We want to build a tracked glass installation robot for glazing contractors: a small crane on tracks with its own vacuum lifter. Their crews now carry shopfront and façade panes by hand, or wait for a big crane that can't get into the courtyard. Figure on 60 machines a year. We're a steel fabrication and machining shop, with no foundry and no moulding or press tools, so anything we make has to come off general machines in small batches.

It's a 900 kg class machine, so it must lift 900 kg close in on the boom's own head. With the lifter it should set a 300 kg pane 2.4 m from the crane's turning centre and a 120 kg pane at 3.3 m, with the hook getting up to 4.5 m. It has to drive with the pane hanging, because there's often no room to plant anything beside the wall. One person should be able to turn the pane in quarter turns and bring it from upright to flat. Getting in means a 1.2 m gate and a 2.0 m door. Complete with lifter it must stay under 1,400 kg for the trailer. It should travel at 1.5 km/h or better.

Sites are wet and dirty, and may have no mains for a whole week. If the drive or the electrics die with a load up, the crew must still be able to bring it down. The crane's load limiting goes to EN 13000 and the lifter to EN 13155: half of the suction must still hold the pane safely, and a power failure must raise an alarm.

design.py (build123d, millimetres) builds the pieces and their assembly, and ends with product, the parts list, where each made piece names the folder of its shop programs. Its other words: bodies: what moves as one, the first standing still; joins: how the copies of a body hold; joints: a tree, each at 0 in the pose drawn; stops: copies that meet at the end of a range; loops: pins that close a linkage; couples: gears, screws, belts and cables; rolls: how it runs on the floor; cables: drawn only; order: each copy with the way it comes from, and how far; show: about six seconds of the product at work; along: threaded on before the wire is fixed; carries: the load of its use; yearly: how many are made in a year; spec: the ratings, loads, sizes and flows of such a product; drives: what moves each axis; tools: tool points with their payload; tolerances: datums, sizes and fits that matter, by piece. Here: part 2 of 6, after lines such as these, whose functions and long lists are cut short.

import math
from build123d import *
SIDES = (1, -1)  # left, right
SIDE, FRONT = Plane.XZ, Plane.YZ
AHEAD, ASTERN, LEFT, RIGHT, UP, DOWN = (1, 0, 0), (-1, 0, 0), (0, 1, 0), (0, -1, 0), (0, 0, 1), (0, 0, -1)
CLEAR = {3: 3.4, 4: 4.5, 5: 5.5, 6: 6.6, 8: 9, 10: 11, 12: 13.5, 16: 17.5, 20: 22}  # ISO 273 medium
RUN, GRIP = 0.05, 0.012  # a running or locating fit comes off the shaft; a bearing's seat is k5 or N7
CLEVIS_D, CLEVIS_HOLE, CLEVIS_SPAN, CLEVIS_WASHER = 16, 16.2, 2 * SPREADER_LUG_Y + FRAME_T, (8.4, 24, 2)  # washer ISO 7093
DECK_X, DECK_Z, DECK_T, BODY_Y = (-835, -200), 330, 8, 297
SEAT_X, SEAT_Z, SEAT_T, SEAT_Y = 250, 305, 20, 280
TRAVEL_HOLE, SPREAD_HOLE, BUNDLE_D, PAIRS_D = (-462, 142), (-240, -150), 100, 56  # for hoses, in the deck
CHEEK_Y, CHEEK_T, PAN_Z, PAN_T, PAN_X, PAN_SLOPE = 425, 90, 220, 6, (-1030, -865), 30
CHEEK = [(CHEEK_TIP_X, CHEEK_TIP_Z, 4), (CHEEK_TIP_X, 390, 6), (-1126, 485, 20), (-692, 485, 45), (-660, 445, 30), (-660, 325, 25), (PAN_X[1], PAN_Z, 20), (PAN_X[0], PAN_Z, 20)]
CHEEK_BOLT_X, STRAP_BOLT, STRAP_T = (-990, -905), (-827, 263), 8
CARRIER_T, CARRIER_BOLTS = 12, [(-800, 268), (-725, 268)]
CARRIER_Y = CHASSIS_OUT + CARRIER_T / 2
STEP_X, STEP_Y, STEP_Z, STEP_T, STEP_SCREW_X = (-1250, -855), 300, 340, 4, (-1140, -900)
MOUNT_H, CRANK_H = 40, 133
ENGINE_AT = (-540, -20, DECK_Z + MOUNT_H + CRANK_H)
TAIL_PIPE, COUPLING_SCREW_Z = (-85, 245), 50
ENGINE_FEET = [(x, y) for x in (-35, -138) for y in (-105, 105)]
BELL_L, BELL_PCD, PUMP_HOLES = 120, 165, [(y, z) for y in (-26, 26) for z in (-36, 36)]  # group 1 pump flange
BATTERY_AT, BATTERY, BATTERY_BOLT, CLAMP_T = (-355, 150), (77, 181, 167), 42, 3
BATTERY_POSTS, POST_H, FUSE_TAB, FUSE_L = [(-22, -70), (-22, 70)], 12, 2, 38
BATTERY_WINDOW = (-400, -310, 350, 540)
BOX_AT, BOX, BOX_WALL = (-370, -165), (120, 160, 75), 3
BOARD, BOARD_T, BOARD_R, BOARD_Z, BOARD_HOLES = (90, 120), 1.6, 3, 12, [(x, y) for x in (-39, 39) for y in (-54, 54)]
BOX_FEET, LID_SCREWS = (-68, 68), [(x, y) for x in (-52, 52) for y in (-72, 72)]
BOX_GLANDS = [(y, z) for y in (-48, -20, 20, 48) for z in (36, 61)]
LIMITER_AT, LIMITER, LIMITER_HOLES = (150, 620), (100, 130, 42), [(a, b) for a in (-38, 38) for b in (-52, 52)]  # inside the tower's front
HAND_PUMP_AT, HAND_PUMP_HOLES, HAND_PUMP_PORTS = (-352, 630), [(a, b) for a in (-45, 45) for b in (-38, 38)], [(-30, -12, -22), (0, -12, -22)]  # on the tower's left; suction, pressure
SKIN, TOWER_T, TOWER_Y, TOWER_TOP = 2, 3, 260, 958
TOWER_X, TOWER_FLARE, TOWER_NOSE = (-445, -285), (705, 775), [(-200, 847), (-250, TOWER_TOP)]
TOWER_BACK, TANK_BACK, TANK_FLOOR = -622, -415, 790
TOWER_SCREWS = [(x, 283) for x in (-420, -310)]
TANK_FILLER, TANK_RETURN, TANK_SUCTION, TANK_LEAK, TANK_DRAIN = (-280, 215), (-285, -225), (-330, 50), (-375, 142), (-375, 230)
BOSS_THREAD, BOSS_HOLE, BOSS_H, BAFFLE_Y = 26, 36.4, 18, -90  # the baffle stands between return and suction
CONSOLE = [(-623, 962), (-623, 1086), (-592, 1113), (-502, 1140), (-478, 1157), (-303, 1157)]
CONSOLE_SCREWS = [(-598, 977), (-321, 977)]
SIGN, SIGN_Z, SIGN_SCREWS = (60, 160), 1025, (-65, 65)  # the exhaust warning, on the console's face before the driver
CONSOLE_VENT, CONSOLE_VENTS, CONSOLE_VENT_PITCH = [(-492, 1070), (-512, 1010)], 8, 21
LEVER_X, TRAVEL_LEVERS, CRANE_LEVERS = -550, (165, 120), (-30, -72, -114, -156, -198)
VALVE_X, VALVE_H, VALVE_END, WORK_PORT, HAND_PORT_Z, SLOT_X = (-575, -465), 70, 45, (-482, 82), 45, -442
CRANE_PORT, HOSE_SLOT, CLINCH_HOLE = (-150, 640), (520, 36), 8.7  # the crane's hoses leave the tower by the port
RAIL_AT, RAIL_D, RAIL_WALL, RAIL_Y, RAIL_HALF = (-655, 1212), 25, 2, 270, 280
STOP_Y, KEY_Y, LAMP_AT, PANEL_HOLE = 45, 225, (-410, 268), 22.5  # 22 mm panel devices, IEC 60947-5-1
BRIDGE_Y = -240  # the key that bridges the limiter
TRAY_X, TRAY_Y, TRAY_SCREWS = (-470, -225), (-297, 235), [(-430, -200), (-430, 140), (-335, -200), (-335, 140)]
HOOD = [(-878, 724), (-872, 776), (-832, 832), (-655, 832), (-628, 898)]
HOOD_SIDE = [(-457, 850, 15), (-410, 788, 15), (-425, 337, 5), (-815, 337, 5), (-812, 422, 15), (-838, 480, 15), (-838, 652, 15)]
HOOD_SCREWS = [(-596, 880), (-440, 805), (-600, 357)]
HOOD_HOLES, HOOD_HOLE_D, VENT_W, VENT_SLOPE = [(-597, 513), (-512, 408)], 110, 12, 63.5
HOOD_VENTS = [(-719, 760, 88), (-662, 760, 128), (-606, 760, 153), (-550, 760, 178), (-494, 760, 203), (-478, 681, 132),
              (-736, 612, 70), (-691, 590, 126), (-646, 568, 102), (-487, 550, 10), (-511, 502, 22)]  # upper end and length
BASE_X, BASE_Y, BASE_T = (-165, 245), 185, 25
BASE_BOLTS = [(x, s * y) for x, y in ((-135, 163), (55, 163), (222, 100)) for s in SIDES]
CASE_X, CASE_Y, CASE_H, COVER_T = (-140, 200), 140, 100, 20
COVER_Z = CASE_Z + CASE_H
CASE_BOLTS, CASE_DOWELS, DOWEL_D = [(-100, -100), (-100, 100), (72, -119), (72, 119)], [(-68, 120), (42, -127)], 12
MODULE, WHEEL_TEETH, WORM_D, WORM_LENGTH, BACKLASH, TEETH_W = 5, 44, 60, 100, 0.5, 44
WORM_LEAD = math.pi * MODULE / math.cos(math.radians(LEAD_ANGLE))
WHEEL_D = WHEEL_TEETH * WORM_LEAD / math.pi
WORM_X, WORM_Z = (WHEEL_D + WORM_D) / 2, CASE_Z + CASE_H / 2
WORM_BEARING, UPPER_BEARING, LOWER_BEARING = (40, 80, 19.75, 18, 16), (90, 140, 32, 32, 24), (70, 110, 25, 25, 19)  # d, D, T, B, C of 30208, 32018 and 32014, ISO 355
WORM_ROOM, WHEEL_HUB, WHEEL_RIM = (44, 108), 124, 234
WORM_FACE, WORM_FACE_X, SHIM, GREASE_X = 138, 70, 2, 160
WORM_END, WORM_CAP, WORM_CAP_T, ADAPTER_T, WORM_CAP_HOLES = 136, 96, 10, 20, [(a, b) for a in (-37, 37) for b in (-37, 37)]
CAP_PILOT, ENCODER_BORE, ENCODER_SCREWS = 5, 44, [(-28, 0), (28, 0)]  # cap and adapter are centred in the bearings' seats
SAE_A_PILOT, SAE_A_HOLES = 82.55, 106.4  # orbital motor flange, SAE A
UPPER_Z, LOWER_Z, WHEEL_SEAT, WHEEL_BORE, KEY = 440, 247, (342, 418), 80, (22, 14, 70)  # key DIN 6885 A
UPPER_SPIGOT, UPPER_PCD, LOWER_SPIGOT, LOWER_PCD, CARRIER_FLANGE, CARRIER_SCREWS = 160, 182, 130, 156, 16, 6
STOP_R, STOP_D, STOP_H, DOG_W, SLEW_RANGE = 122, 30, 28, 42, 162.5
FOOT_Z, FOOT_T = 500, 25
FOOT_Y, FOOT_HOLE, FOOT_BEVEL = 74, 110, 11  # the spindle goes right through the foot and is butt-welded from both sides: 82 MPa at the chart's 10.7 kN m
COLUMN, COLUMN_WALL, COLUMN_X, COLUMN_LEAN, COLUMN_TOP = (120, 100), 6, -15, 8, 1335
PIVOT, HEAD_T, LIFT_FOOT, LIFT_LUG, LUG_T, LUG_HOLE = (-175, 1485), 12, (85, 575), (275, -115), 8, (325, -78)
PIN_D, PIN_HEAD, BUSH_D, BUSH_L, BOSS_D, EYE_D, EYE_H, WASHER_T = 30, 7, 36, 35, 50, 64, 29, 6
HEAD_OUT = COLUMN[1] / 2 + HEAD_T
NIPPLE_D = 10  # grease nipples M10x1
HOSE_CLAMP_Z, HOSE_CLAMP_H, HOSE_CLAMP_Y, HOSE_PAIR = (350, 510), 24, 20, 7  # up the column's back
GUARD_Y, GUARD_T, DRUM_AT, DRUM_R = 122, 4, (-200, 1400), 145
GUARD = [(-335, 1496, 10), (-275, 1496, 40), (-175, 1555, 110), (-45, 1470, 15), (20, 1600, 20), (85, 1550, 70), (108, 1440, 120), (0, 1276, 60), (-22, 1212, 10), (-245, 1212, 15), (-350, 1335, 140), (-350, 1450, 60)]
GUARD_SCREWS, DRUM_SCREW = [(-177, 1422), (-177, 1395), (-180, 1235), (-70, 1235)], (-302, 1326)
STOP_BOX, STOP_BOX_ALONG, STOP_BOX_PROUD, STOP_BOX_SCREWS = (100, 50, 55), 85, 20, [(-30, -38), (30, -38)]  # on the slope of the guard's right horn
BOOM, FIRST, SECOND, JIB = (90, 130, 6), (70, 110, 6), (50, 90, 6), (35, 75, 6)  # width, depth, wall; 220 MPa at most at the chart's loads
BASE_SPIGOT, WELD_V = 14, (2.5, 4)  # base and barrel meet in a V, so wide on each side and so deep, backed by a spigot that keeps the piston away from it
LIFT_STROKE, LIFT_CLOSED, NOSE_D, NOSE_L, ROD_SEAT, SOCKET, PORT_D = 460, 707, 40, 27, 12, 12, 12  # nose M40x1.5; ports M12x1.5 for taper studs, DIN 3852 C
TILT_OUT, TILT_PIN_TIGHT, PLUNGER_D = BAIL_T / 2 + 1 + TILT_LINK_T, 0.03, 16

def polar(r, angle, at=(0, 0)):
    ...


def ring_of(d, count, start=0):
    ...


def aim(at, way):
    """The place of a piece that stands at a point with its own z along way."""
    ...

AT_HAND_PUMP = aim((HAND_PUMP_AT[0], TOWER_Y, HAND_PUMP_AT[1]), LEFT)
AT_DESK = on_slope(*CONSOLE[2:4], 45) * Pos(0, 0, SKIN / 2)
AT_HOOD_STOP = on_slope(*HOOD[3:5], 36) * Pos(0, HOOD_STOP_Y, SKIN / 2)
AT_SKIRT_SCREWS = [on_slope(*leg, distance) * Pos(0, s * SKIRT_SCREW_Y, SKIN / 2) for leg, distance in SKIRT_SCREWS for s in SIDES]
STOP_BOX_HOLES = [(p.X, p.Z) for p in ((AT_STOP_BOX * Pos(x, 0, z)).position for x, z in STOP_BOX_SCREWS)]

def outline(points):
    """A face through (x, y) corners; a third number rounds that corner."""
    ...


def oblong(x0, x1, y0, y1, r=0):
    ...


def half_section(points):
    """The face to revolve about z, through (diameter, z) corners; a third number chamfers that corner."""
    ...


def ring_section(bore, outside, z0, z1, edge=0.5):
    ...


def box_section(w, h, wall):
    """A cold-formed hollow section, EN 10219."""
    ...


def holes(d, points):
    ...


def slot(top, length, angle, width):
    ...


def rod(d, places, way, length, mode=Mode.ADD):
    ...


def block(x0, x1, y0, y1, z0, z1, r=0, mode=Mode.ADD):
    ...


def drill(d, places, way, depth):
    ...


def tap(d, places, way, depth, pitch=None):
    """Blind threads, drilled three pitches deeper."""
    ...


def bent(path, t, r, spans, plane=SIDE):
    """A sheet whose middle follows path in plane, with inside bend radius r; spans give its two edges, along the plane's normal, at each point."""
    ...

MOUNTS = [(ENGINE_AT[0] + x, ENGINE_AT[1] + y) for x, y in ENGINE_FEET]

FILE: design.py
BATTERY_BOLTS = [(BATTERY_AT[0] + s * BATTERY_BOLT, BATTERY_AT[1]) for s in SIDES]
TOWER_BOLTS, BOX_SCREWS = [(x, s * y) for s in SIDES for x, y in TOWER_SCREWS], [(BOX_AT[0] + x, BOX_AT[1]) for x in BOX_FEET]


def make_deck():
    with BuildPart() as part:
        with BuildSketch():
            add(oblong(*DECK_X, -BODY_Y, BODY_Y, 10))
            holes(CLEAR[10], MOUNTS)
            holes(BUNDLE_D, [TRAVEL_HOLE])
            holes(PAIRS_D, [SPREAD_HOLE])
            holes(8, TOWER_BOLTS)
            holes(CLEAR[6], BATTERY_BOLTS)
            holes(6, BOX_SCREWS)
        extrude(amount=-DECK_T)
    return part.part


def make_crane_seat():
    with BuildPart() as part:
        with BuildSketch():
            add(oblong(DECK_X[1], SEAT_X, -SEAT_Y, SEAT_Y, 10))
            holes(190, [(0, 0)])
            holes(16, BASE_BOLTS)
        extrude(amount=-SEAT_T)
    return part.part


def make_hood_lug():
    with BuildPart() as part:
        with BuildSketch(SIDE):
            add(outline([(-20, 0), (20, 0), (15, 42, 10), (-15, 42, 10)]))
            holes(6, [(0, HOOD_SCREWS[2][1] - DECK_Z)])
        extrude(amount=PAN_T / 2, both=True)
    return part.part


# Counterweights and step

def make_counterweight():
    with BuildPart() as part:
        extrude(SIDE * outline(CHEEK), amount=CHEEK_T / 2, both=True)
        tap(16, [(x, 0, PAN_Z) for x in CHEEK_BOLT_X], UP, 30)
        for s in SIDES:
            tap(16, [(STRAP_BOLT[0], s * CHEEK_T / 2, STRAP_BOLT[1])], (0, -s, 0), 26)
    return part.part


def make_carrier_pan():
    knee = (PAN_X[0] - PAN_T / 2 * math.tan(math.radians(PAN_SLOPE / 2)), PAN_Z - PAN_T / 2)
    with BuildPart() as part:
        add(bent([polar(222, 180 - PAN_SLOPE, knee), knee, (PAN_X[1], knee[1])], PAN_T, 15, (-CHEEK_Y, CHEEK_Y)))
        drill(CLEAR[16], [(x, s * (CHEEK_Y - CHEEK_T / 2), PAN_Z) for x in CHEEK_BOLT_X for s in SIDES], DOWN, PAN_T)
    return part.part


def make_carrier_web():
    with BuildPart() as part:
        with BuildSketch(SIDE):
            rear = polar(205, 180 - PAN_SLOPE, (PAN_X[0], PAN_Z))
            add(outline([rear, (rear[0], STEP_Z), (DECK_X[0] - 12, STEP_Z, 5), (DECK_X[0] - 12, 314, 6), (-690, 314, 15), (-690, PAN_Z, 15), (PAN_X[0], PAN_Z, 20)]))
            holes(CLEAR[16], CARRIER_BOLTS)
        extrude(amount=CARRIER_T / 2, both=True)
        tap(6, [(x, 0, STEP_Z) for x in STEP_SCREW_X], DOWN, 14)
    return part.part


def make_carrier_strap():
    with BuildPart() as part:
        with BuildSketch(SIDE):
            add(outline([(-1048, 286, 5), (-715, 290, 3), (PAN_X[1], PAN_Z - PAN_T, 20), (PAN_X[0], PAN_Z - PAN_T, 10), (-1048, 226, 10)]))
            holes(CLEAR[16], [STRAP_BOLT])
        extrude(amount=STRAP_T / 2, both=True)
    return part.part


def make_step():
    x0, x1 = STEP_X
    with BuildPart() as part:
        add(bent([(x0, -26), (x0, STEP_T / 2), (x1, STEP_T / 2), (x1, -26)], STEP_T, 5, (-225, 225)))
        with BuildSketch():
            add(outline([(x0 + 12, 225), (x0 + 80, STEP_Y, 20), (x1 - 12, STEP_Y, 10), (x1 - 12, -STEP_Y, 10), (x0 + 80, -STEP_Y, 20), (x0 + 12, -225)]))
        extrude(amount=STEP_T)
        with BuildSketch():
            with Locations(((x0 + x1) / 2, 0)), GridLocations(58, 56, 6, 9):
                Circle(12)
            with Locations(*((x, s * CARRIER_Y) for x in STEP_SCREW_X for s in SIDES)):
                Circle(CLEAR[6] / 2)
        extrude(amount=STEP_T, mode=Mode.SUBTRACT)
    return part.part


# Power unit; the engine's origin is where its shaft leaves the crankcase

def make_engine_block():
    with BuildPart() as part:
        extrude(FRONT * oblong(-88, 120, -CRANK_H + 15, 115, 45), amount=-200)
        block(-165, -10, -125, 125, -CRANK_H, 18 - CRANK_H, 12)
        block(-190, -10, 88, 130, 18 - CRANK_H, -60, mode=Mode.SUBTRACT)
        with Locations(Rot(25, 0, 0)):
            with Locations((-110, 175, 0)):
                Box(120, 210, 84)
            with Locations(*((-110, y, 0) for y in range(135, 240, 17))):
                Box(150, 7, 118)  # cooling fins
        rod(62, [(-195, -112, 45)], AHEAD, 150)  # starter motor
        rod(25, [(0, 0, 0)], AHEAD, 72)
        block(37, 70, -3.5, 3.5, 0, 15.5)  # key
        drill(CLEAR[10], [(x, y, -CRANK_H) for x, y in ENGINE_FEET], UP, 18)
        drill(10, [(0, y, z) for y, z in ring_of(BELL_PCD, 4, 45)], ASTERN, 20)
    return part.part


def make_engine_shroud():
    """Fan cover and recoil starter."""
    with BuildPart() as part:
        extrude(FRONT.offset(-200) * outline([(-135, -125, 115), (135, -125, 110), (150, 20, 30), (190, 50, 20), (165, 138, 20), (-135, 138, 70)]), amount=-55)
        with Locations(aim((-255, 0, 0), ASTERN)):
            add(Solid.revolve(half_section([(0, 0), (215, 0), (205, 14), (186, 18), (172, 56), (150, 66), (76, 66), (72, 69), (0, 69)]), 360, Axis.Z))
            with Locations((0, 0, 66)), PolarLocations(58, 20):
                Box(28, 6, 24, mode=Mode.SUBTRACT)
            with Locations((0, 0, 38)), PolarLocations(92, 24):
                Box(16, 8, 26, mode=Mode.SUBTRACT)
        rod(22, [(-290, 70, 55)], (0, 0.6, 0.8), 60)  # starter grip
    return part.part


def make_engine_tank():
    with BuildPart() as part:
        block(-275, -25, -185, 70, 150, 290, 35)
        fillet(part.faces().sort_by(Axis.Z)[-1].edges(), 25)
        block(-180, -40, -60, 40, 115, 150)
        rod(70, [(-150, 0, 290)], UP, 22)
    return part.part


def make_engine_air_box():
    """Air cleaner, and the silencer in its guard."""
    with BuildPart() as part:
        block(-275, -165, 95, 290, 185, 300, 30)
        block(-150, -20, 85, 295, 185, 305, 15)
        block(-200, -110, 130, 220, 185, 230)
        rod(28, [(TAIL_PIPE[0], 295, TAIL_PIPE[1])], LEFT, 18)
        drill(25, [(TAIL_PIPE[0], 295, TAIL_PIPE[1])], LEFT, 18)
        with Locations(Rot(25, 0, 0) * Pos(-110, 262, 87)):
            Box(50, 30, 90)
    return part.part


def make_engine_mount():
    with BuildPart() as part:
        revolve(half_section([(0, -23), (10, -23), (10, 0), (50, 0), (44, MOUNT_H / 2), (50, MOUNT_H), (10, MOUNT_H), (10, MOUNT_H + 32), (0, MOUNT_H + 32)]), Axis.Z)
    return part.part


def make_bell_housing():
    with BuildPart() as part:
        revolve(half_section([(110, 0), (190, 0), (190, 12), (132, 12), (116, BELL_L), (30.1, BELL_L), (30.1, BELL_L - 16), (96, BELL_L - 16)]), Axis.Z)
        drill(CLEAR[10], [(x, y, 0) for x, y in ring_of(BELL_PCD, 4, 45)], UP, 12)
        drill(6, [(z, y, BELL_L) for y, z in PUMP_HOLES], DOWN, 16)
    return part.part


def make_coupling():
    with BuildPart() as part:
        revolve(half_section([(25, 35), (56, 35), (56, 62), (65, 62), (65, 84), (48, 84), (48, 100), (14, 100), (14, 74), (25, 74)]), Axis.Z)
        block(0, 15.8, -3.5, 3.5, 35, 74, mode=Mode.SUBTRACT)  # keyways DIN 6885
        block(0, 9.3, -2.5, 2.5, 74, 100, mode=Mode.SUBTRACT)
        drill(6, [(28, 0, COUPLING_SCREW_Z)], ASTERN, 14)
    return part.part


def make_pump():
    """Tandem gear pump; z = 0 is its flange's face."""
    with BuildPart() as part:
        block(-46, 46, -36, 36, 0, 14, 10)
        for z0, z1 in ((14, 62), (66, 116)):
            block(-30, 30, -34, 34, z0, z1, 14)
        block(-27, 27, -30, 30, 62, 66, 12)
        rod(30, [(0, 0, 0)], DOWN, 8)
        rod(14, [(0, 0, 0)], DOWN, 42)
        block(0, 9, -2.5, 2.5, -40, -22)  # key
        rod(24, [(0, -34, 45)], RIGHT, 26)
        rod(22, [(0, -48, 45)], AHEAD, 30)  # suction elbow
        rod(19, [(0, 34, z) for z in (38, 92)], LEFT, 20)
        drill(CLEAR[6], [(z, y, 0) for y, z in PUMP_HOLES], UP, 14)
    return part.part


def make_battery():
    w, l, h = BATTERY
    with BuildPart() as part:
        block(-w / 2, w / 2, -l / 2, l / 2, 0, h, 4)
        fillet(part.edges().group_by(Axis.Z)[-1], 3)
        rod(14, [(*post, h) for post in BATTERY_POSTS], UP, POST_H)
        drill(5, [(*post, h + POST_H) for post in BATTERY_POSTS], DOWN, POST_H)
    return part.part


def make_battery_fuse():
    """Its tab lies on the plus post."""
    with BuildPart() as part:
        block(-14, 7, -7, 7, 0, FUSE_TAB, 2)
        block(-FUSE_L, -12, -8, 8, -6, 8, 2)
        drill(CLEAR[5], [(0, 0, 0)], UP, FUSE_TAB)
    return part.part


def hold_down(half, span):
    """A cross that lies on a battery: its bolts stand close beside two flanks, and its lips hang over the other two."""
    lip, middle = span / 2 + 0.4 + CLAMP_T / 2, CLAMP_T / 2
    with BuildPart() as part:
        add(bent([(-lip, -20), (-lip, middle), (lip, middle), (lip, -20)], CLAMP_T, CLAMP_T, (-12, 12), FRONT))
        with BuildSketch():
            SlotCenterToCenter(2 * half, 24)
            holes(CLEAR[6], [(s * half, 0) for s in SIDES])
        extrude(amount=CLAMP_T)
    return part.part


def make_battery_clamp():
    return hold_down(BATTERY_BOLT, BATTERY[1])


def make_control_box():
    w, l, h = BOX
    with BuildPart() as part:
        block(-w / 2, w / 2, -l / 2, l / 2, 0, h, 8)
        block(BOX_WALL - w / 2, w / 2 - BOX_WALL, BOX_WALL - l / 2, l / 2 - BOX_WALL, BOX_WALL, h, 5, Mode.SUBTRACT)
        rod(14, [(x, y, 0) for x, y in LID_SCREWS], UP, h)
        rod(8, [(x, y, 0) for x, y in BOARD_HOLES], UP, BOARD_Z)
        for s in SIDES:
            block(*sorted((s * (w / 2 - 1), s * 75)), -12, 12, 0, 4)
        drill(CLEAR[6], [(x, 0, 0) for x in BOX_FEET], UP, 4)
        drill(4, [(x, y, h) for x, y in LID_SCREWS], DOWN, 14)
        drill(3, [(x, y, BOARD_Z) for x, y in BOARD_HOLES], DOWN, 9)
        drill(16.3, [(-w / 2, y, z) for y, z in BOX_GLANDS], AHEAD, BOX_WALL)
    return part.part


def make_control_box_lid():
    w, l, _ = BOX
    with BuildPart() as part:
        block(-w / 2, w / 2, -l / 2, l / 2, 0, 6, 8)
        drill(CLEAR[4], [(x, y, 0) for x, y in LID_SCREWS], UP, 6)
    return part.part


def make_cable_gland():
    with BuildPart() as part:
        revolve(half_section([(10, -8), (16, -8), (16, 0), (21, 0), (21, 20), (15.2, 25), (10, 25)]), Axis.Z)
    return part.part


def make_relay_board():
    with BuildPart() as part:
        with BuildSketch():
            RectangleRounded(*BOARD, BOARD_R)
            holes(3.2, BOARD_HOLES)
        extrude(amount=BOARD_T)
    return part.part


def make_load_limiter():
    """Its x points up, and z away from the wall."""
    w, l, h = LIMITER
    with BuildPart() as part:
        block(-w / 2, w / 2, -l / 2, l / 2, 0, h, 8)
        fillet(part.edges().group_by(Axis.Z)[-1], 4)
        drill(6, [(x, y, 0) for x, y in LIMITER_HOLES], UP, 12)
    return part.part


def make_hand_pump():
    """It stands on the tower's wall, z = 0, with its ports through it; its x points up, along the lever."""
    with BuildPart() as part:
        block(-56, 56, -49, 49, 0, 12, 8)
        block(-45, 60, -26, 26, 12, 76, 8)
        rod(20, [(60, 0, 58)], AHEAD, 30)  # plunger
        block(85, 115, -34, 16, 46, 70, 6)
        rod(18, [(115, -10, 58)], AHEAD, 300)
        rod(26, [(415, -10, 58)], AHEAD, 100)
        rod(16, HAND_PUMP_PORTS, UP, 22)
        drill(CLEAR[8], [(x, y, 0) for x, y in HAND_PUMP_HOLES], UP, 12)
    return part.part


# Tank tower, console and hood

TOWER_NUTS = CONSOLE_SCREWS + HOOD_SCREWS[:2]


def tower_side(s):
    """The upper part is a wall of the oil tank; the left one carries the hand pump, and the battery comes out through it."""
    t, (z0, z1), nose = TOWER_T / 2, TOWER_FLARE, TOWER_NOSE[0]
    path = [(BODY_Y, DECK_Z + t), (TOWER_Y - t, DECK_Z + t), (TOWER_Y - t, z0), (BODY_Y - t, z1), (BODY_Y - t, z1 + 15)]
    with BuildPart() as part:
        add(bent(path, TOWER_T, TOWER_T, [TOWER_X] * 3 + [(TOWER_X[0] - 15, nose[0])] * 2, FRONT))
        with BuildSketch(SIDE.offset(-BODY_Y)):
            add(outline([(TOWER_X[0] - 15, z1 + 15), (nose[0], z1 + 15), *TOWER_NOSE, (CONSOLE[-1][0], TOWER_TOP), (CONSOLE[-1][0], 992, 4), (TOWER_BACK + 6, 992, 4), (TOWER_BACK + 6, TOWER_TOP), (TOWER_BACK, TOWER_TOP), (TOWER_BACK, 862, 5), (TOWER_X[0] - 15, 825, 10)]))
        extrude(amount=TOWER_T)
        drill(CLINCH_HOLE, [(x, BODY_Y, z) for x, z in TOWER_NUTS], RIGHT, TOWER_T)
        drill(CLEAR[8], [(x, y, DECK_Z) for x, y in TOWER_SCREWS], UP, TOWER_T)
        if s > 0:
            extrude(SIDE.offset(-TOWER_Y) * oblong(*BATTERY_WINDOW, 6), amount=TOWER_T, mode=Mode.SUBTRACT)
            for d, places in ((CLEAR[8], HAND_PUMP_HOLES), (20, HAND_PUMP_PORTS)):
                drill(d, [(AT_HAND_PUMP * Pos(x, y, 0)).position for x, y, *_ in places], RIGHT, TOWER_T)
        else:
            mirror(about=Plane.XZ, mode=Mode.REPLACE)
    return part.part


def make_left_tower_side():
    return tower_side(1)


def make_right_tower_side():
    return tower_side(-1)


TOWER_IN = BODY_Y - TOWER_T


def make_tower_front():
    (z0, z1), (nose, brow), low, high = TOWER_FLARE, TOWER_NOSE, TOWER_Y - TOWER_T - 0.3, TOWER_IN - 0.3
    path = [(TOWER_X[1] - 3, DECK_Z + 10), (TOWER_X[1] - 3, z0 + 1), (nose[0] - 3, z1 + 2), (nose[0] - 3, nose[1]), (brow[0] - 1.5, TOWER_TOP - TOWER_T - 0.7)]
    with BuildPart() as part:
        add(bent(path, TOWER_T, TOWER_T, [(-low, low)] * 2 + [(-high, high)] * 3))
        drill(BUNDLE_D, [(TOWER_X[1], *CRANE_PORT)], ASTERN, 6)
        drill(CLEAR[6], [(TOWER_X[1], LIMITER_AT[0] + y, LIMITER_AT[1] + z) for z, y in LIMITER_HOLES], ASTERN, 6)
    return part.part


def valve_screws(levers):
    return [(x, y) for x in (VALVE_X[0] + 35, VALVE_X[1] - 16) for y in (max(levers) + VALVE_END - 12, min(levers) - VALVE_END + 12)]


def make_tower_top():
    t = TOWER_T / 2
    with BuildPart() as part:
        add(bent([(TOWER_BACK + t, 890), (TOWER_BACK + t, TOWER_TOP - t), (TOWER_NOSE[1][0], TOWER_TOP - t)], TOWER_T, TOWER_T, (-TOWER_IN, TOWER_IN)))
        with BuildSketch(Plane.XY.offset(TOWER_TOP)):
            with Locations(TANK_FILLER, TANK_RETURN):
                Circle(BOSS_HOLE / 2)
            with Locations(*valve_screws(TRAVEL_LEVERS), *valve_screws(CRANE_LEVERS)):
                Circle(CLEAR[8] / 2)
            with Locations((SLOT_X, 0)):
                SlotOverall(*HOSE_SLOT, rotation=90)
        extrude(amount=-TOWER_T, mode=Mode.SUBTRACT)
    return part.part


def make_tank_floor():
    t = TOWER_T / 2
    with BuildPart() as part:
        add(bent([(TOWER_NOSE[0][0] - 3 - t, TANK_FLOOR + t), (TANK_BACK + t, TANK_FLOOR + t), (TANK_BACK + t, TOWER_TOP - TOWER_T)], TOWER_T, TOWER_T, (-TOWER_IN, TOWER_IN)))
        drill(BOSS_HOLE, [(*at, TANK_FLOOR) for at in (TANK_SUCTION, TANK_LEAK, TANK_DRAIN)], UP, TOWER_T)
    return part.part


def make_tank_baffle():
    back, floor = TANK_BACK + TOWER_T, TANK_FLOOR + TOWER_T
    with BuildPart() as part:
        extrude(SIDE * outline([(back + 15, floor), (-250, floor), (-250, 890, 10), (back, 890), (back, floor + 15)]), amount=TOWER_T / 2, both=True)
    return part.part


def make_tank_boss():
    """Port M26x1.5, ISO 9974."""
    spigot = BOSS_HOLE - 0.4
    with BuildPart() as part:
        revolve(half_section([(BOSS_THREAD, -TOWER_T), (spigot, -TOWER_T, 0.5), (spigot, 0), (44, 0), (44, BOSS_H, 1), (BOSS_THREAD, BOSS_H)]), Axis.Z)
    return part.part


def make_drain_plug():
    with BuildPart() as part:
        with BuildSketch():
            RegularPolygon(16, 6, major_radius=False)
        extrude(amount=10)
        rod(BOSS_THREAD, [(0, 0, 0)], DOWN, 14)
    return part.part


def tank_fitting(d, high, inlets=(), pipe=16):
    """A unit that screws into a tank boss."""
    with BuildPart() as part:
        revolve(half_section([(20, -pipe), (23, -pipe), (23, -14), (BOSS_THREAD, -14), (BOSS_THREAD, 0), (34, 0), (34, 10), (d, 10, 1), (d, high, 3), (0, high), (0, 0), (20, 0)]), Axis.Z)
        for at in inlets:
            rod(16, [at], AHEAD, 30)
    return part.part


FILTER_INLETS, LEAK_INLETS = [(-50, s * 20, WORK_PORT[1] - BOSS_H) for s in SIDES], [(-40, -s * 12, 25) for s in SIDES]
STRAINER_TAIL, FILTER_FITTINGS, FILTER_FITTING_ANGLE = (-40, 0, 40), (25, 62, 99), -35


def make_return_filter():
    """Two capped ports and the clogging indicator stand out of its flank."""
    with BuildPart() as part:
        add(tank_fitting(76, 130, FILTER_INLETS, 140))
        for z in FILTER_FITTINGS:
            flank = Plane(aim((*polar(34, FILTER_FITTING_ANGLE), z), (*polar(1, FILTER_FITTING_ANGLE), 0)))
            rod(18, [flank.origin], tuple(flank.z_dir), 22)
            with BuildSketch(flank.offset(18)):
                RegularPolygon(11, 6, major_radius=False)
            extrude(amount=14)
    return part.part


def work_ports(levers):
    return [y + s * 10 for y in levers for s in SIDES]


def end_ports(levers):
    """Inlet and outlet; the inlet is the one nearer the flank."""
    return sorted((max(levers) + 35, min(levers) - 35), key=abs, reverse=True)


def make_valve_bank(levers, sensed=False):
    """A sectional spool valve: a slice for each lever between an inlet and an outlet plate."""
    x0, x1 = VALVE_X
    with BuildPart() as part:
        block(x0 + 20, x1 - 5, min(levers) - VALVE_END, max(levers) + VALVE_END, 0, 16, 4)
        for y in levers:
            block(x0, x1, y - 19, y + 19, 0, VALVE_H, 4)
        block(x0 + 30, x1 - 10, min(levers), max(levers), 0, VALVE_H - 8)
        rod(24, [(LEVER_X, y, VALVE_H) for y in levers], UP, 30)
        for y in end_ports(levers):
            block(x0 + 50, x1 - 28, y - 12, y + 12, 16, VALVE_H, 4)
        rod(16, [(WORK_PORT[0], y, WORK_PORT[1]) for y in work_ports(levers) + end_ports(levers)], ASTERN, 32)
        rod(16, [(WORK_PORT[0] - 22, y, VALVE_H) for y in work_ports(levers) + end_ports(levers)], UP, WORK_PORT[1] - VALVE_H)
        rod(30, [(x0 + 50, end_ports(levers)[0], 45)], ASTERN, 40)  # dump solenoid
        if sensed:
            rod(26, [(x0, y, 34) for y in levers], ASTERN, 24)  # a switch on each spool tells which way it is moved; their wiring duct
            block(x0 - 32, x0 - 20, min(levers) - 15, max(levers) + 15, 20, 48, 2)
            rod(14, [(WORK_PORT[0], end_ports(levers)[0], HAND_PORT_Z)], ASTERN, 16)  # the hand pump's port, behind the dump valve and its check valve
        drill(8, [(LEVER_X, y, VALVE_H + 30) for y in levers], DOWN, 16)
        drill(8, [(x, y, 0) for x, y in valve_screws(levers)], UP, 16)
    return part.part


def make_lever(knob):
    with BuildPart() as part:
        revolve(half_section([(0, -14), (8, -14), (8, 0), (10, 0), (10, 140), (0.7 * knob, 146), (knob, 160), (knob, 174), (0.6 * knob, 186), (0, 188)]), Axis.Z)
    return part.part


def make_console_cover():
    with BuildPart() as part:
        add(bent(CONSOLE, SKIN, 6, (-BODY_Y, BODY_Y)))
        with BuildSketch(Plane(AT_DESK)):
            with Locations(*((0, y) for y in TRAVEL_LEVERS + CRANE_LEVERS)):
                SlotOverall(60, 14)
            with Locations((0, STOP_Y), (0, KEY_Y), (0, BRIDGE_Y)):
                Circle(PANEL_HOLE / 2)
        extrude(amount=-SKIN, mode=Mode.SUBTRACT)
        drill(PANEL_HOLE, [(*LAMP_AT, CONSOLE[-1][1] - SKIN)], UP, 2 * SKIN)
        drill(CLEAR[6], [(x, y, CONSOLE[-1][1] - SKIN) for x, y in TRAY_SCREWS], UP, 2 * SKIN)
        drill(CLEAR[6], [(CONSOLE[0][0] - SKIN, y, SIGN_Z) for y in SIGN_SCREWS], AHEAD, 2 * SKIN)
    return part.part


def make_console_side():
    (x0, z0), (x1, z1) = CONSOLE_VENT
    with BuildPart() as part:
        with BuildSketch(SIDE):
            add(outline([CONSOLE[0], *((*p, 7) for p in CONSOLE[1:-1]), CONSOLE[-1], (CONSOLE[-1][0], CONSOLE[0][1], 4)]))
            for k in range(CONSOLE_VENTS):
                slot((x0 + k * CONSOLE_VENT_PITCH, z0), math.dist(*CONSOLE_VENT), math.degrees(math.atan2(z0 - z1, x0 - x1)), 6)
            holes(CLEAR[6], CONSOLE_SCREWS)
        extrude(amount=SKIN / 2, both=True)
    return part.part


def make_rail_bracket():
    feet = [(AT_DESK * Pos(x, 0, 0)).position for x in (-40, 20)]
    x, z = RAIL_AT
    with BuildPart() as part:
        with BuildSketch(SIDE):
            add(outline([*((p.X, p.Z) for p in feet), (x + 2, z + 29, 18), (x - 29, z + 4, 18)]))
            holes(RAIL_D + 0.4, [RAIL_AT])
        extrude(amount=STEP_T / 2, both=True)
    return part.part


def make_hand_rail():
    with BuildPart() as part:
        revolve(ring_section(RAIL_D - 2 * RAIL_WALL, RAIL_D, -RAIL_HALF, RAIL_HALF, 0.1), Axis.Z)
    return part.part


def make_rail_plug():
    bore = RAIL_D - 2 * RAIL_WALL
    ribs = [p for z in (-12, -8, -4) for p in ((bore - 1, z), (bore + 1, z + 3), (bore - 1, z + 3))]  # squeezed by the tube
    with BuildPart() as part:
        revolve(half_section([(0, 0), (bore - 6, 0), (bore - 6, -12), *ribs, (bore - 1, 0), (RAIL_D, 0), (RAIL_D, 4, 2), (0, 4)]), Axis.Z)
    return part.part


def make_console_tray():
    y0, y1 = TRAY_Y
    with BuildPart() as part:
        add(bent([(y0, 24), (y0, SKIN / 2), (y1, SKIN / 2), (y1, 24)], SKIN, SKIN, TRAY_X, FRONT))
        drill(CLEAR[6], [(x, y, 0) for x, y in TRAY_SCREWS], UP, SKIN)
    return part.part


def make_exhaust_plate():
    """Its x points up, and z toward the driver."""
    with BuildPart() as part:
        with BuildSketch():
            add(oblong(-SIGN[0] / 2, SIGN[0] / 2, -SIGN[1] / 2, SIGN[1] / 2, 6))
            holes(CLEAR[6], [(0, y) for y in SIGN_SCREWS])
        extrude(amount=SKIN)
    return part.part


def panel_device(head):
    """A 22 mm panel device: its head on z = 0, thread and contacts behind the panel."""
    with BuildPart() as part:
        revolve(half_section([(0, -26), (20, -26), (20, -14), (22, -14), (22, 0), *head]), Axis.Z)
    return part.part


def make_stop_button():
    return panel_device([(30, 0), (30, 10), (20, 10), (20, 18), (40, 18), (40, 28, 4), (0, 31)])


def make_key_switch():
    return panel_device([(30, 0), (30, 10, 2), (14, 10), (14, 24, 2), (0, 24)])


def make_push_button():
    return panel_device([(30, 0), (30, 12, 1), (24, 12), (24, 10), (0, 10)])


def make_signal_lamp():
    return panel_device([(32, 0), (32, 12), (14, 16), (14, 135), (28, 140), (28, 262, 4), (0, 262)])


def make_hood_lid():
    with BuildPart() as part:
        add(bent(HOOD, SKIN, 6, (-BODY_Y, BODY_Y)))
        for (x0, z0), (x1, z1), u0, u1 in ((*HOOD[2:4], 95, 190), (*HOOD[3:5], -10, 58)):  # the opening for the fuel cap
            leg = Plane((x0, 0, z0), x_dir=(x1 - x0, 0, z1 - z0), z_dir=(z0 - z1, 0, x1 - x0))
            extrude(leg * outline([(u0, -112, 18), (u1, -112), (u1, 68), (u0, 68, 18)] if u0 > 0 else [(u0, -112), (u1, -112, 18), (u1, 68, 18), (u0, 68)]), amount=6, both=True, mode=Mode.SUBTRACT)
        for d, places in ((PANEL_HOLE, [AT_HOOD_STOP]), (CLEAR[6], AT_SKIRT_SCREWS)):
            with Locations(*places):
                Cylinder(d / 2, 4 * SKIN, mode=Mode.SUBTRACT)
    return part.part


def hood_side(tail_pipe=None):
    with BuildPart() as part:
        with BuildSketch(SIDE):
            add(outline([HOOD[0], *((*p, 7) for p in HOOD[1:-1]), HOOD[-1], *HOOD_SIDE]))
            for x, z, length in HOOD_VENTS:
                if not tail_pipe or math.dist((x, z), tail_pipe) > 60:
                    slot((x, z), length, VENT_SLOPE, VENT_W)
            if tail_pipe:
                holes(60, [tail_pipe])
            holes(HOOD_HOLE_D, HOOD_HOLES)
            holes(CLEAR[6], HOOD_SCREWS)
        extrude(amount=SKIN / 2, both=True)
    return part.part


def make_left_hood_side():
    return hood_side((ENGINE_AT[0] + TAIL_PIPE[0], ENGINE_AT[2] + TAIL_PIPE[1]))  # the exhaust blows out here


def make_right_hood_side():
    return hood_side()


# Slewing gear; base plate, case and cover are faced on both sides, and their joints get liquid gasket

CASE = [(CASE_X[0], -CASE_Y, 70), (CASE_X[1], -CASE_Y, 10), (CASE_X[1], CASE_Y, 10), (CASE_X[0], CASE_Y, 70)]
UPPER_TOP = UPPER_Z + UPPER_BEARING[2]
LOWER_TOP = LOWER_Z + LOWER_BEARING[2]
SEAL_W = 12


def make_base_plate(over=0):
    """over is what the blank has more on each face."""
    with BuildPart() as part:
        with BuildSketch(Plane.XY.offset(-over)):
            add(oblong(*BASE_X, -BASE_Y, BASE_Y, 25))
            holes(LOWER_SPIGOT, [(0, 0)])
            holes(CLEAR[16], BASE_BOLTS)
            holes(16, CASE_BOLTS)
            holes(DOWEL_D, CASE_DOWELS)
            holes(8, ring_of(LOWER_PCD, CARRIER_SCREWS))
        extrude(amount=BASE_T + 2 * over)
    return part.part


def make_gear_case(over=0):
    with BuildPart() as part:
        with BuildSketch(Plane.XY.offset(-over)):
            add(outline(CASE))
            holes(WHEEL_D + 20, [(0, 0)])
            add(oblong(WORM_X - WORM_ROOM[0], WORM_X + WORM_ROOM[0], -WORM_ROOM[1], WORM_ROOM[1], 10), mode=Mode.SUBTRACT)
            holes(CLEAR[16], CASE_BOLTS)
        extrude(amount=CASE_H + 2 * over)
        for s in () if over else SIDES:
            block(WORM_FACE_X, CASE_X[1], *sorted((s * WORM_FACE, s * CASE_Y)), 0, CASE_H, mode=Mode.SUBTRACT)
            drill(WORM_BEARING[1], [(WORM_X, 0, CASE_H / 2)], (0, s, 0), CASE_Y)
            tap(8, [(WORM_X + x, s * WORM_FACE, CASE_H / 2 + z) for x, z in WORM_CAP_HOLES], (0, -s, 0), 14)
            drill(DOWEL_D, [(x, y, CASE_H * (s > 0)) for x, y in CASE_DOWELS], (0, 0, -s), 20)
    return part.part


def make_gear_cover(over=0):
    with BuildPart() as part:
        with BuildSketch(Plane.XY.offset(-over)):
            add(outline(CASE))
            holes(UPPER_SPIGOT, [(0, 0)])
            holes(CLEAR[16], CASE_BOLTS)
            holes(DOWEL_D, CASE_DOWELS)
            holes(8, ring_of(UPPER_PCD, CARRIER_SCREWS, 30))
            holes(16, [(-STOP_R, 0)])
            holes(NIPPLE_D, [(GREASE_X, 0)])
        extrude(amount=COVER_T + 2 * over)
    return part.part


def make_upper_bearing_carrier():
    """z = 0 is the face that bears on the gear cover."""
    seat, spigot, floor = UPPER_BEARING[1] - GRIP, UPPER_SPIGOT - RUN, UPPER_Z - COVER_Z - COVER_T
    top = floor + UPPER_BEARING[2] + SEAL_W
    with BuildPart() as part:
        revolve(half_section([(128, -COVER_T, 0.5), (spigot, -COVER_T, 1), (spigot, 0), (200, 0), (200, CARRIER_FLANGE, 1), (164, CARRIER_FLANGE), (164, top, 2), (seat, top, 1), (seat, floor), (128, floor)]), Axis.Z)
        drill(CLEAR[8], [(x, y, 0) for x, y in ring_of(UPPER_PCD, CARRIER_SCREWS, 30)], UP, CARRIER_FLANGE)
    return part.part


def make_lower_bearing_carrier():
    """z = 0 is the face that bears under the base plate."""
    seat, spigot, roof, low = LOWER_BEARING[1] - GRIP, LOWER_SPIGOT - RUN, LOWER_TOP - SEAT_Z, LOWER_Z - SEAL_W - SEAT_Z
    with BuildPart() as part:
        revolve(half_section([(seat, low, 1), (134, low, 2), (134, -CARRIER_FLANGE), (176, -CARRIER_FLANGE, 1), (176, 0), (spigot, 0), (spigot, 20, 1), (98, 20, 0.5), (98, roof), (seat, roof)]), Axis.Z)
        drill(CLEAR[8], [(x, y, 0) for x, y in ring_of(LOWER_PCD, CARRIER_SCREWS)], DOWN, CARRIER_FLANGE)
    return part.part


KEY_Z, WHEEL_LENGTH = sum(WHEEL_SEAT) / 2 + 0.5, WHEEL_SEAT[1] - WHEEL_SEAT[0]
KEY_FLOOR, WHEEL_KEYWAY = WHEEL_BORE / 2 - 9, WHEEL_BORE / 2 + 5.4  # DIN 6885


SPINDLE_LOW, SPINDLE_TOP, SEAL_LAND, LAND_TOP, CENTRE_DEPTH = LOWER_Z + 2 * SHIM, FOOT_Z + FOOT_T, 110, FOOT_Z - 10, 4


def spindle_corners(over=0):
    """over is left on the two seats and the seal's land, which are ground between centres when only the foot is welded on; the land ends short of the weld."""
    upper, lower, land, neck = UPPER_BEARING[0] + GRIP + over, LOWER_BEARING[0] + GRIP + over, SEAL_LAND + over, FOOT_HOLE - 0.4
    return [(0, SPINDLE_LOW), (lower, SPINDLE_LOW, 1.5 + over / 2), (lower, WHEEL_SEAT[0] + 1), (WHEEL_BORE - RUN, WHEEL_SEAT[0] + 1, 1), (WHEEL_BORE - RUN, WHEEL_SEAT[1]), (upper, WHEEL_SEAT[1], 1 + over / 2),
            (upper, UPPER_TOP), (land, UPPER_TOP, 1.5 + over / 2), (land, LAND_TOP), (neck, LAND_TOP), (neck, SPINDLE_TOP, 0.5), (0, SPINDLE_TOP)]

def make_spindle(over=0):
    with BuildPart() as part:
        revolve(half_section(spindle_corners(over)), Axis.Z)
        with BuildSketch(FRONT.offset(KEY_FLOOR)):
            with Locations((0, KEY_Z)):
                SlotOverall(KEY[2], KEY[0], rotation=90)
        extrude(amount=KEY[1], mode=Mode.SUBTRACT)
        tap(20, [(0, 0, SPINDLE_LOW)], UP, 36)
        if not over:
            revolve(half_section([(0, SPINDLE_TOP - CENTRE_DEPTH), (2 * CENTRE_DEPTH * math.tan(math.radians(30)), SPINDLE_TOP), (0, SPINDLE_TOP)]), Axis.Z, mode=Mode.SUBTRACT)  # centre hole
    return part.part


def make_key(w, h, length):
    with BuildPart() as part:
        with BuildSketch():
            SlotOverall(length, w)
        extrude(amount=h)
    return part.part


def wheel_gap(z):
    """The gap that the worm's thread rolls out of the wheel, in the plane at z."""
    pitch_r, rise, lean = WHEEL_D / 2, WORM_LEAD / math.tau, math.tan(math.radians(20))
    deepest, highest = math.sqrt((WORM_D / 2 + 1.6 * MODULE) ** 2 - z * z), WORM_D / 2 - 1.3 * MODULE

    def flank(s, u):
        """u is measured from the worm's axis; the flanks touch where their normal meets the pitch point."""
        r, depth = math.hypot(u, z), u - WORM_D / 2
        along = s * (WORM_LEAD / 4 + BACKLASH / 4 + (WORM_D / 2 - r) * lean) + rise * math.atan2(z, u)
        touch = depth / (s * lean * u / r + rise * z / r ** 2)
        return Vector(pitch_r - depth, touch, z).rotate(Axis.Z, math.degrees((along - touch) / pitch_r))

    left, right = ([flank(s, deepest + (highest - deepest) * k / 4) for k in range(5)] for s in SIDES)
    return Wire([Edge.make_spline(left), Edge.make_line(left[-1], right[-1]), Edge.make_spline(right[::-1]), Edge.make_line(right[0], left[0])])


def make_worm_wheel():
    """Throated, so that the worm bears along lines: 400 MPa at 1,500 N m, where this bronze takes 660."""
    half, gap = WHEEL_LENGTH / 2, Solid.make_loft([wheel_gap(k * (TEETH_W + 2) / 4) for k in range(-2, 3)])
    with BuildPart() as part:
        with BuildSketch(SIDE):
            add(oblong(WHEEL_BORE / 2 + 2, WHEEL_RIM / 2, -TEETH_W / 2, TEETH_W / 2))
            holes(WORM_D - 2 * MODULE, [(WORM_X, 0)])
        revolve(axis=Axis.Z)
        revolve(ring_section(WHEEL_BORE, WHEEL_HUB, -half, half, 1), Axis.Z)
        with PolarLocations(0, WHEEL_TEETH, start_angle=180 / WHEEL_TEETH):
            add(gap, mode=Mode.SUBTRACT)
        block(0, WHEEL_KEYWAY, -KEY[0] / 2, KEY[0] / 2, -half, half, mode=Mode.SUBTRACT)
    return part.part


WORM_SHOULDER = WORM_FACE - CAP_PILOT - SHIM - WORM_BEARING[2]
MOTOR_SHAFT_D, WORM_SOCKET, WORM_KEYWAY = 25, 34, (8, 15.8, 24)  # the shaft ends 2 short of the socket's floor; keyway DIN 6885
WORM_ROOT, WORM_TIP = WORM_D - 2.5 * MODULE, WORM_D + 2 * MODULE
WORM_GROOVE = WORM_LEAD / 2 - 2.5 * MODULE * math.tan(math.radians(20)) + 0.3  # at its root


def worm_section(journal=WORM_BEARING[0] + GRIP, socket=MOTOR_SHAFT_D):
    half, tip = WORM_LENGTH / 2, WORM_BEARING[0] - 2
    flank = [(WORM_TIP, half - 11.5), (47, half), (47, WORM_SHOULDER), (journal, WORM_SHOULDER), (journal, WORM_END - (journal - tip) / 2), (tip, WORM_END)]
    return [(0, -WORM_END), *((d, -z) for d, z in flank[::-1]), *flank, (MOTOR_SHAFT_D + 1, WORM_END), (socket, WORM_END - (MOTOR_SHAFT_D + 1 - socket) / 2), (socket, WORM_END - WORM_SOCKET), (0, WORM_END - WORM_SOCKET)]


def make_worm():
    """Right-handed, one start; the motor's shaft goes into the end at +z."""
    r0, r1 = WORM_ROOT / 2, WORM_TIP / 2 + 1
    w0, w1 = WORM_GROOVE / 2, WORM_GROOVE / 2 + (r1 - r0) * math.tan(math.radians(20))
    turn = Solid.sweep(SIDE * outline([(r0, -w0), (r1, -w1), (r1, w1), (r0, w0)]), Wire([Edge.make_helix(WORM_LEAD, WORM_LEAD, WORM_D / 2)]), is_frenet=True)
    with BuildPart() as part:
        revolve(half_section(worm_section()), Axis.Z)
        for k in range(-4, 4):
            add(Pos(0, 0, k * WORM_LEAD) * turn, mode=Mode.SUBTRACT)
        block(0, WORM_KEYWAY[1], -WORM_KEYWAY[0] / 2, WORM_KEYWAY[0] / 2, WORM_END - WORM_KEYWAY[2], WORM_END, mode=Mode.SUBTRACT)
        tap(8, [(0, 0, -WORM_END)], UP, 14)
    return part.part


def pilot_section(bore):
    return half_section([(bore, -CAP_PILOT), (WORM_BEARING[1] - RUN, -CAP_PILOT), (WORM_BEARING[1] - RUN, 0), (bore, 0)])


def make_worm_cap(blank=False):
    with BuildPart() as part:
        with BuildSketch(Plane.XY.offset(WORM_CAP_T)):
            RectangleRounded(WORM_CAP, WORM_CAP, 10)
            holes(CLEAR[8], WORM_CAP_HOLES)
            holes(ENCODER_BORE, [(0, 0)])
        extrude(amount=-WORM_CAP_T - CAP_PILOT * blank)
        if not blank:
            revolve(pilot_section(ENCODER_BORE), Axis.Z)
            drill(4, [(x, y, WORM_CAP_T) for x, y in ENCODER_SCREWS], DOWN, WORM_CAP_T + CAP_PILOT)
    return part.part


def make_slew_encoder():
    """It closes the cap, and counts the worm's turns by the magnet in its end; z = 0 is its flange's face."""
    with BuildPart() as part:
        revolve(half_section([(0, -4), (ENCODER_BORE - 0.6, -4, 0.5), (ENCODER_BORE - 0.6, 0), (68, 0), (68, 4), (44, 4), (44, 20, 2), (0, 20)]), Axis.Z)
        drill(CLEAR[4], [(x, y, 0) for x, y in ENCODER_SCREWS], UP, 4)
    return part.part


def make_motor_adapter(blank=False):
    with BuildPart() as part:
        with BuildSketch(Plane.XY.offset(ADAPTER_T)):
            RectangleRounded(WORM_CAP, 132, 10)
            holes(CLEAR[8], WORM_CAP_HOLES)
            holes(60, [(0, 0)])
            holes(12, [(0, s * SAE_A_HOLES / 2) for s in SIDES])
        extrude(amount=-ADAPTER_T - CAP_PILOT * blank)
        if not blank:
            revolve(pilot_section(60), Axis.Z)
            drill(SAE_A_PILOT + RUN, [(0, 0, ADAPTER_T)], DOWN, 8)
            drill(14, [(x, y, ADAPTER_T) for x, y in WORM_CAP_HOLES], DOWN, 10)
    return part.part


def make_slew_motor():
    """z = 0 is its flange's face."""
    with BuildPart() as part:
        extrude(outline([(0, -75, 14), (52, 0, 44), (0, 75, 14), (-52, 0, 44)]), amount=14)
        rod(SAE_A_PILOT, [(0, 0, 0)], DOWN, 6)
        rod(72, [(0, 0, 14)], UP, 30)
        block(-45, 45, -42, 42, 44, 96, 14)
        rod(88, [(0, 0, 96)], UP, 38)
        rod(84, [(0, 0, 134)], UP, 50)  # sprung brake
        rod(22, [(45, y, 70) for y in (-19, 19)], AHEAD, 16)
        drill(CLEAR[12], [(0, s * SAE_A_HOLES / 2, 0) for s in SIDES], UP, 14)
        drill(25.05, [(0, 0, -6)], UP, 70)
    return part.part


def make_slew_motor_shaft():
    with BuildPart() as part:
        rod(MOTOR_SHAFT_D - 0.02, [(0, 0, -54)], UP, 117.9)
        block(0, 15.5, -4, 4, -45, -23)
    return part.part


def spacer(bore, outside, length):
    with BuildPart() as part:
        revolve(ring_section(bore, outside, 0, length), Axis.Z)
    return part.part


def make_spindle_spacer():
    """Its nose is the 78 that a 32014 allows, inside the cage; the shims lie on its top."""
    bore, length = LOWER_BEARING[0] + 0.5, WHEEL_SEAT[0] - LOWER_TOP - SHIM
    with BuildPart() as part:
        revolve(half_section([(bore, 0, 0.3), (78, 0, 0.3), (78, 6), (88, 11), (88, length, 0.5), (bore, length, 0.5)]), Axis.Z)
    return part.part


def make_spindle_end_plate():
    """The lip seal runs on it, so a spigot centres it in the bearing."""
    spigot, top = LOWER_BEARING[0] - 0.1, SEAL_W + SHIM
    with BuildPart() as part:
        revolve(half_section([(CLEAR[20], 0, 0.5), (80, 0, 1), (80, SEAL_W, 0.5), (spigot, SEAL_W), (spigot, top, 0.5), (CLEAR[20], top, 0.5)]), Axis.Z)
    return part.part


def make_slew_stop():
    return spacer(CLEAR[16], STOP_D, STOP_H)


# Column

def make_column_foot(blank=False):
    """Its hole is bevelled from both sides for the spindle's weld, whose top is dressed flush under the column."""
    with BuildPart() as part:
        with BuildSketch():
            add(oblong(-92, 140, -FOOT_Y, FOOT_Y, 22))
            holes(FOOT_HOLE, [(0, 0)])
        extrude(amount=FOOT_T)
        if not blank:
            chamfer([e for e in part.edges().filter_by(GeomType.CIRCLE) if e.is_closed], FOOT_BEVEL)
    return part.part


def make_slew_dog():
    with BuildPart() as part:
        extrude(FRONT * outline([(-DOG_W / 2, 0), (-DOG_W / 2, -32, 3), (DOG_W / 2, -32, 3), (DOG_W / 2, 0)]), amount=10, both=True)
    return part.part


COLUMN_LENGTH = (COLUMN_TOP - FOOT_Z - FOOT_T) / math.cos(math.radians(COLUMN_LEAN))
AT_COLUMN = Pos(COLUMN_X, 0, FOOT_Z + FOOT_T) * Rot(0, -COLUMN_LEAN, 0)


def make_column():
    with BuildPart() as part:
        extrude(Plane.XY.offset(-20) * box_section(*COLUMN, COLUMN_WALL), amount=COLUMN_LENGTH + 20)
        split(bisect_by=Plane(Rot(0, COLUMN_LEAN, 0)), keep=Keep.TOP)
        drill(8, [(-COLUMN[0] / 2, 0, 25)], AHEAD, COLUMN_WALL)  # drain
        drill(6, [(-COLUMN[0] / 2, s * HOSE_CLAMP_Y, z) for z in HOSE_CLAMP_Z for s in SIDES], AHEAD, COLUMN_WALL)
    return part.part


def make_hose_clamp():
    with BuildPart() as part:
        block(-13, 13, -HOSE_CLAMP_Y - 8, HOSE_CLAMP_Y + 8, 0, HOSE_CLAMP_H, 3)
        drill(10.1, [(-13, s * HOSE_PAIR, HOSE_CLAMP_H / 2) for s in SIDES], AHEAD, 26)
        drill(CLEAR[6], [(0, s * HOSE_CLAMP_Y, 0) for s in SIDES], UP, HOSE_CLAMP_H)
    return part.part


def make_column_cap():
    with BuildPart() as part:
        block(4 - COLUMN[0] / 2, COLUMN[0] / 2 - 4, 4 - COLUMN[1] / 2, COLUMN[1] / 2 - 4, 0, COLUMN_WALL, 8)
    return part.part


def make_foot_lug():
    x, z, floor = *LIFT_FOOT, FOOT_Z + FOOT_T
    with BuildPart() as part:
        with BuildSketch(SIDE):
            add(outline([(-50, floor), (x + 42, floor), (x + 38, z + 30, 32), (-5, 670, 20), (-68, 670, 12)]))
            holes(PIN_D, [LIFT_FOOT])
        extrude(amount=HEAD_T / 2, both=True)
    return part.part


def make_head_plate():
    x, z = PIVOT
    with BuildPart() as part:
        with BuildSketch(SIDE):
            add(outline([(-198, 1215, 12), (-52, 1215, 12), (-70, COLUMN_TOP + 15, 40), (x + 42, z + 50, 45), (x - 55, z + 50, 45), (x - 48, COLUMN_TOP + 15, 40)]))
            holes(PIN_D, [PIVOT])
            holes(8, GUARD_SCREWS)
        extrude(amount=HEAD_T / 2, both=True)
    return part.part


def make_guard_side():
    with BuildPart() as part:
        with BuildSketch(SIDE):
            add(outline(GUARD))
            holes(CLEAR[8], GUARD_SCREWS)
            holes(CLEAR[6], [DRUM_SCREW])
            holes(CLEAR[5], STOP_BOX_HOLES)
        extrude(amount=GUARD_T / 2, both=True)
    return part.part


STOP_BOX_BUTTON, STOP_BOX_GLAND = (-22, 0, 0), (-STOP_BOX[0] / 2, 0, -44)


def make_stop_box():
    """Its face is z = 0."""
    l, w, h = STOP_BOX
    with BuildPart() as part:
        block(-l / 2, l / 2, -w / 2, w / 2, -h, 0, 5)
        rod(15, [STOP_BOX_GLAND], ASTERN, 12)
        drill(22, [STOP_BOX_BUTTON], DOWN, h - 3)
        drill(6, [Vector(STOP_BOX_GLAND) - (12, 0, 0)], AHEAD, 40)
        drill(5, [(x, -w / 2, z) for x, z in STOP_BOX_SCREWS], LEFT, 10)
    return part.part


DRUM_ARC = (140, 255)


def make_guard_drum():
    with BuildPart() as part:
        with BuildSketch(SIDE):
            with BuildLine():
                inner = CenterArc((0, 0), DRUM_R - SKIN, DRUM_ARC[0], DRUM_ARC[1] - DRUM_ARC[0])
                outer = CenterArc((0, 0), DRUM_R, DRUM_ARC[0], DRUM_ARC[1] - DRUM_ARC[0])
                Line(inner @ 0, outer @ 0)
                Line(inner @ 1, outer @ 1)
            make_face()
        extrude(amount=GUARD_Y - GUARD_T, both=True)
    return part.part


def make_guard_spacer():
    return spacer(CLEAR[8], 18, GUARD_Y - GUARD_T - HEAD_OUT)


def pin(span):
    """A headed pin, kept by a washer and bolt, and greased through its head; z = 0 is under the head."""
    d = PIN_D - RUN
    with BuildPart() as part:
        revolve(half_section([(0, -span), (d, -span, 1.5), (d, 0), (40, 0), (40, PIN_HEAD, 1.5), (0, PIN_HEAD)]), Axis.Z)
        tap(12, [(0, 0, -span)], UP, 22)
        drill(NIPPLE_D, [(0, 0, PIN_HEAD)], DOWN, 9)
        drill(NIPPLE_D - 1, [(0, 0, PIN_HEAD)], DOWN, PIN_HEAD + span / 2 + 4)
        drill(4, [(0, 0, -span / 2)], LEFT, PIN_D / 2)
    return part.part


def make_long_pin():
    return pin(2 * HEAD_OUT)


def make_short_pin():
    return pin(BOOM[0] + 2 * LUG_T)


def clevis_pin(span, d=CLEVIS_D - RUN):
    with BuildPart() as part:
        revolve(half_section([(0, -span), (d, -span, 1), (d, 0), (22, 0), (22, 4, 1), (0, 4)]), Axis.Z)
        tap(8, [(0, 0, -span)], UP, 13)
    return part.part


def make_clevis_pin():
    return clevis_pin(CLEVIS_SPAN)


def make_tilt_pin():
    """Pressed into both links of a pair, it turns in the bail or the fin."""
    return clevis_pin(2 * TILT_OUT, CLEVIS_D + TILT_PIN_TIGHT)


def make_pin_washer():
    return spacer(CLEAR[12], 46, WASHER_T)


def make_bush():
    """As ISO 4379: the bore is turned over size, and closes by 0.05 when the bush is pressed into its seat, which is bored after welding."""
    return spacer(PIN_D + 2 * RUN, BUSH_D + 0.05, BUSH_L)


# Cylinders

def port(d, z):
    drill(PORT_D, [(d / 2, 0, z)], ASTERN, 9)
    drill(PORT_D - 1.5, [(d / 2, 0, z)], ASTERN, 12.5)


BASE_PORT_Z = 14


def seam_z(c):
    return c["base"] - BASE_SPIGOT
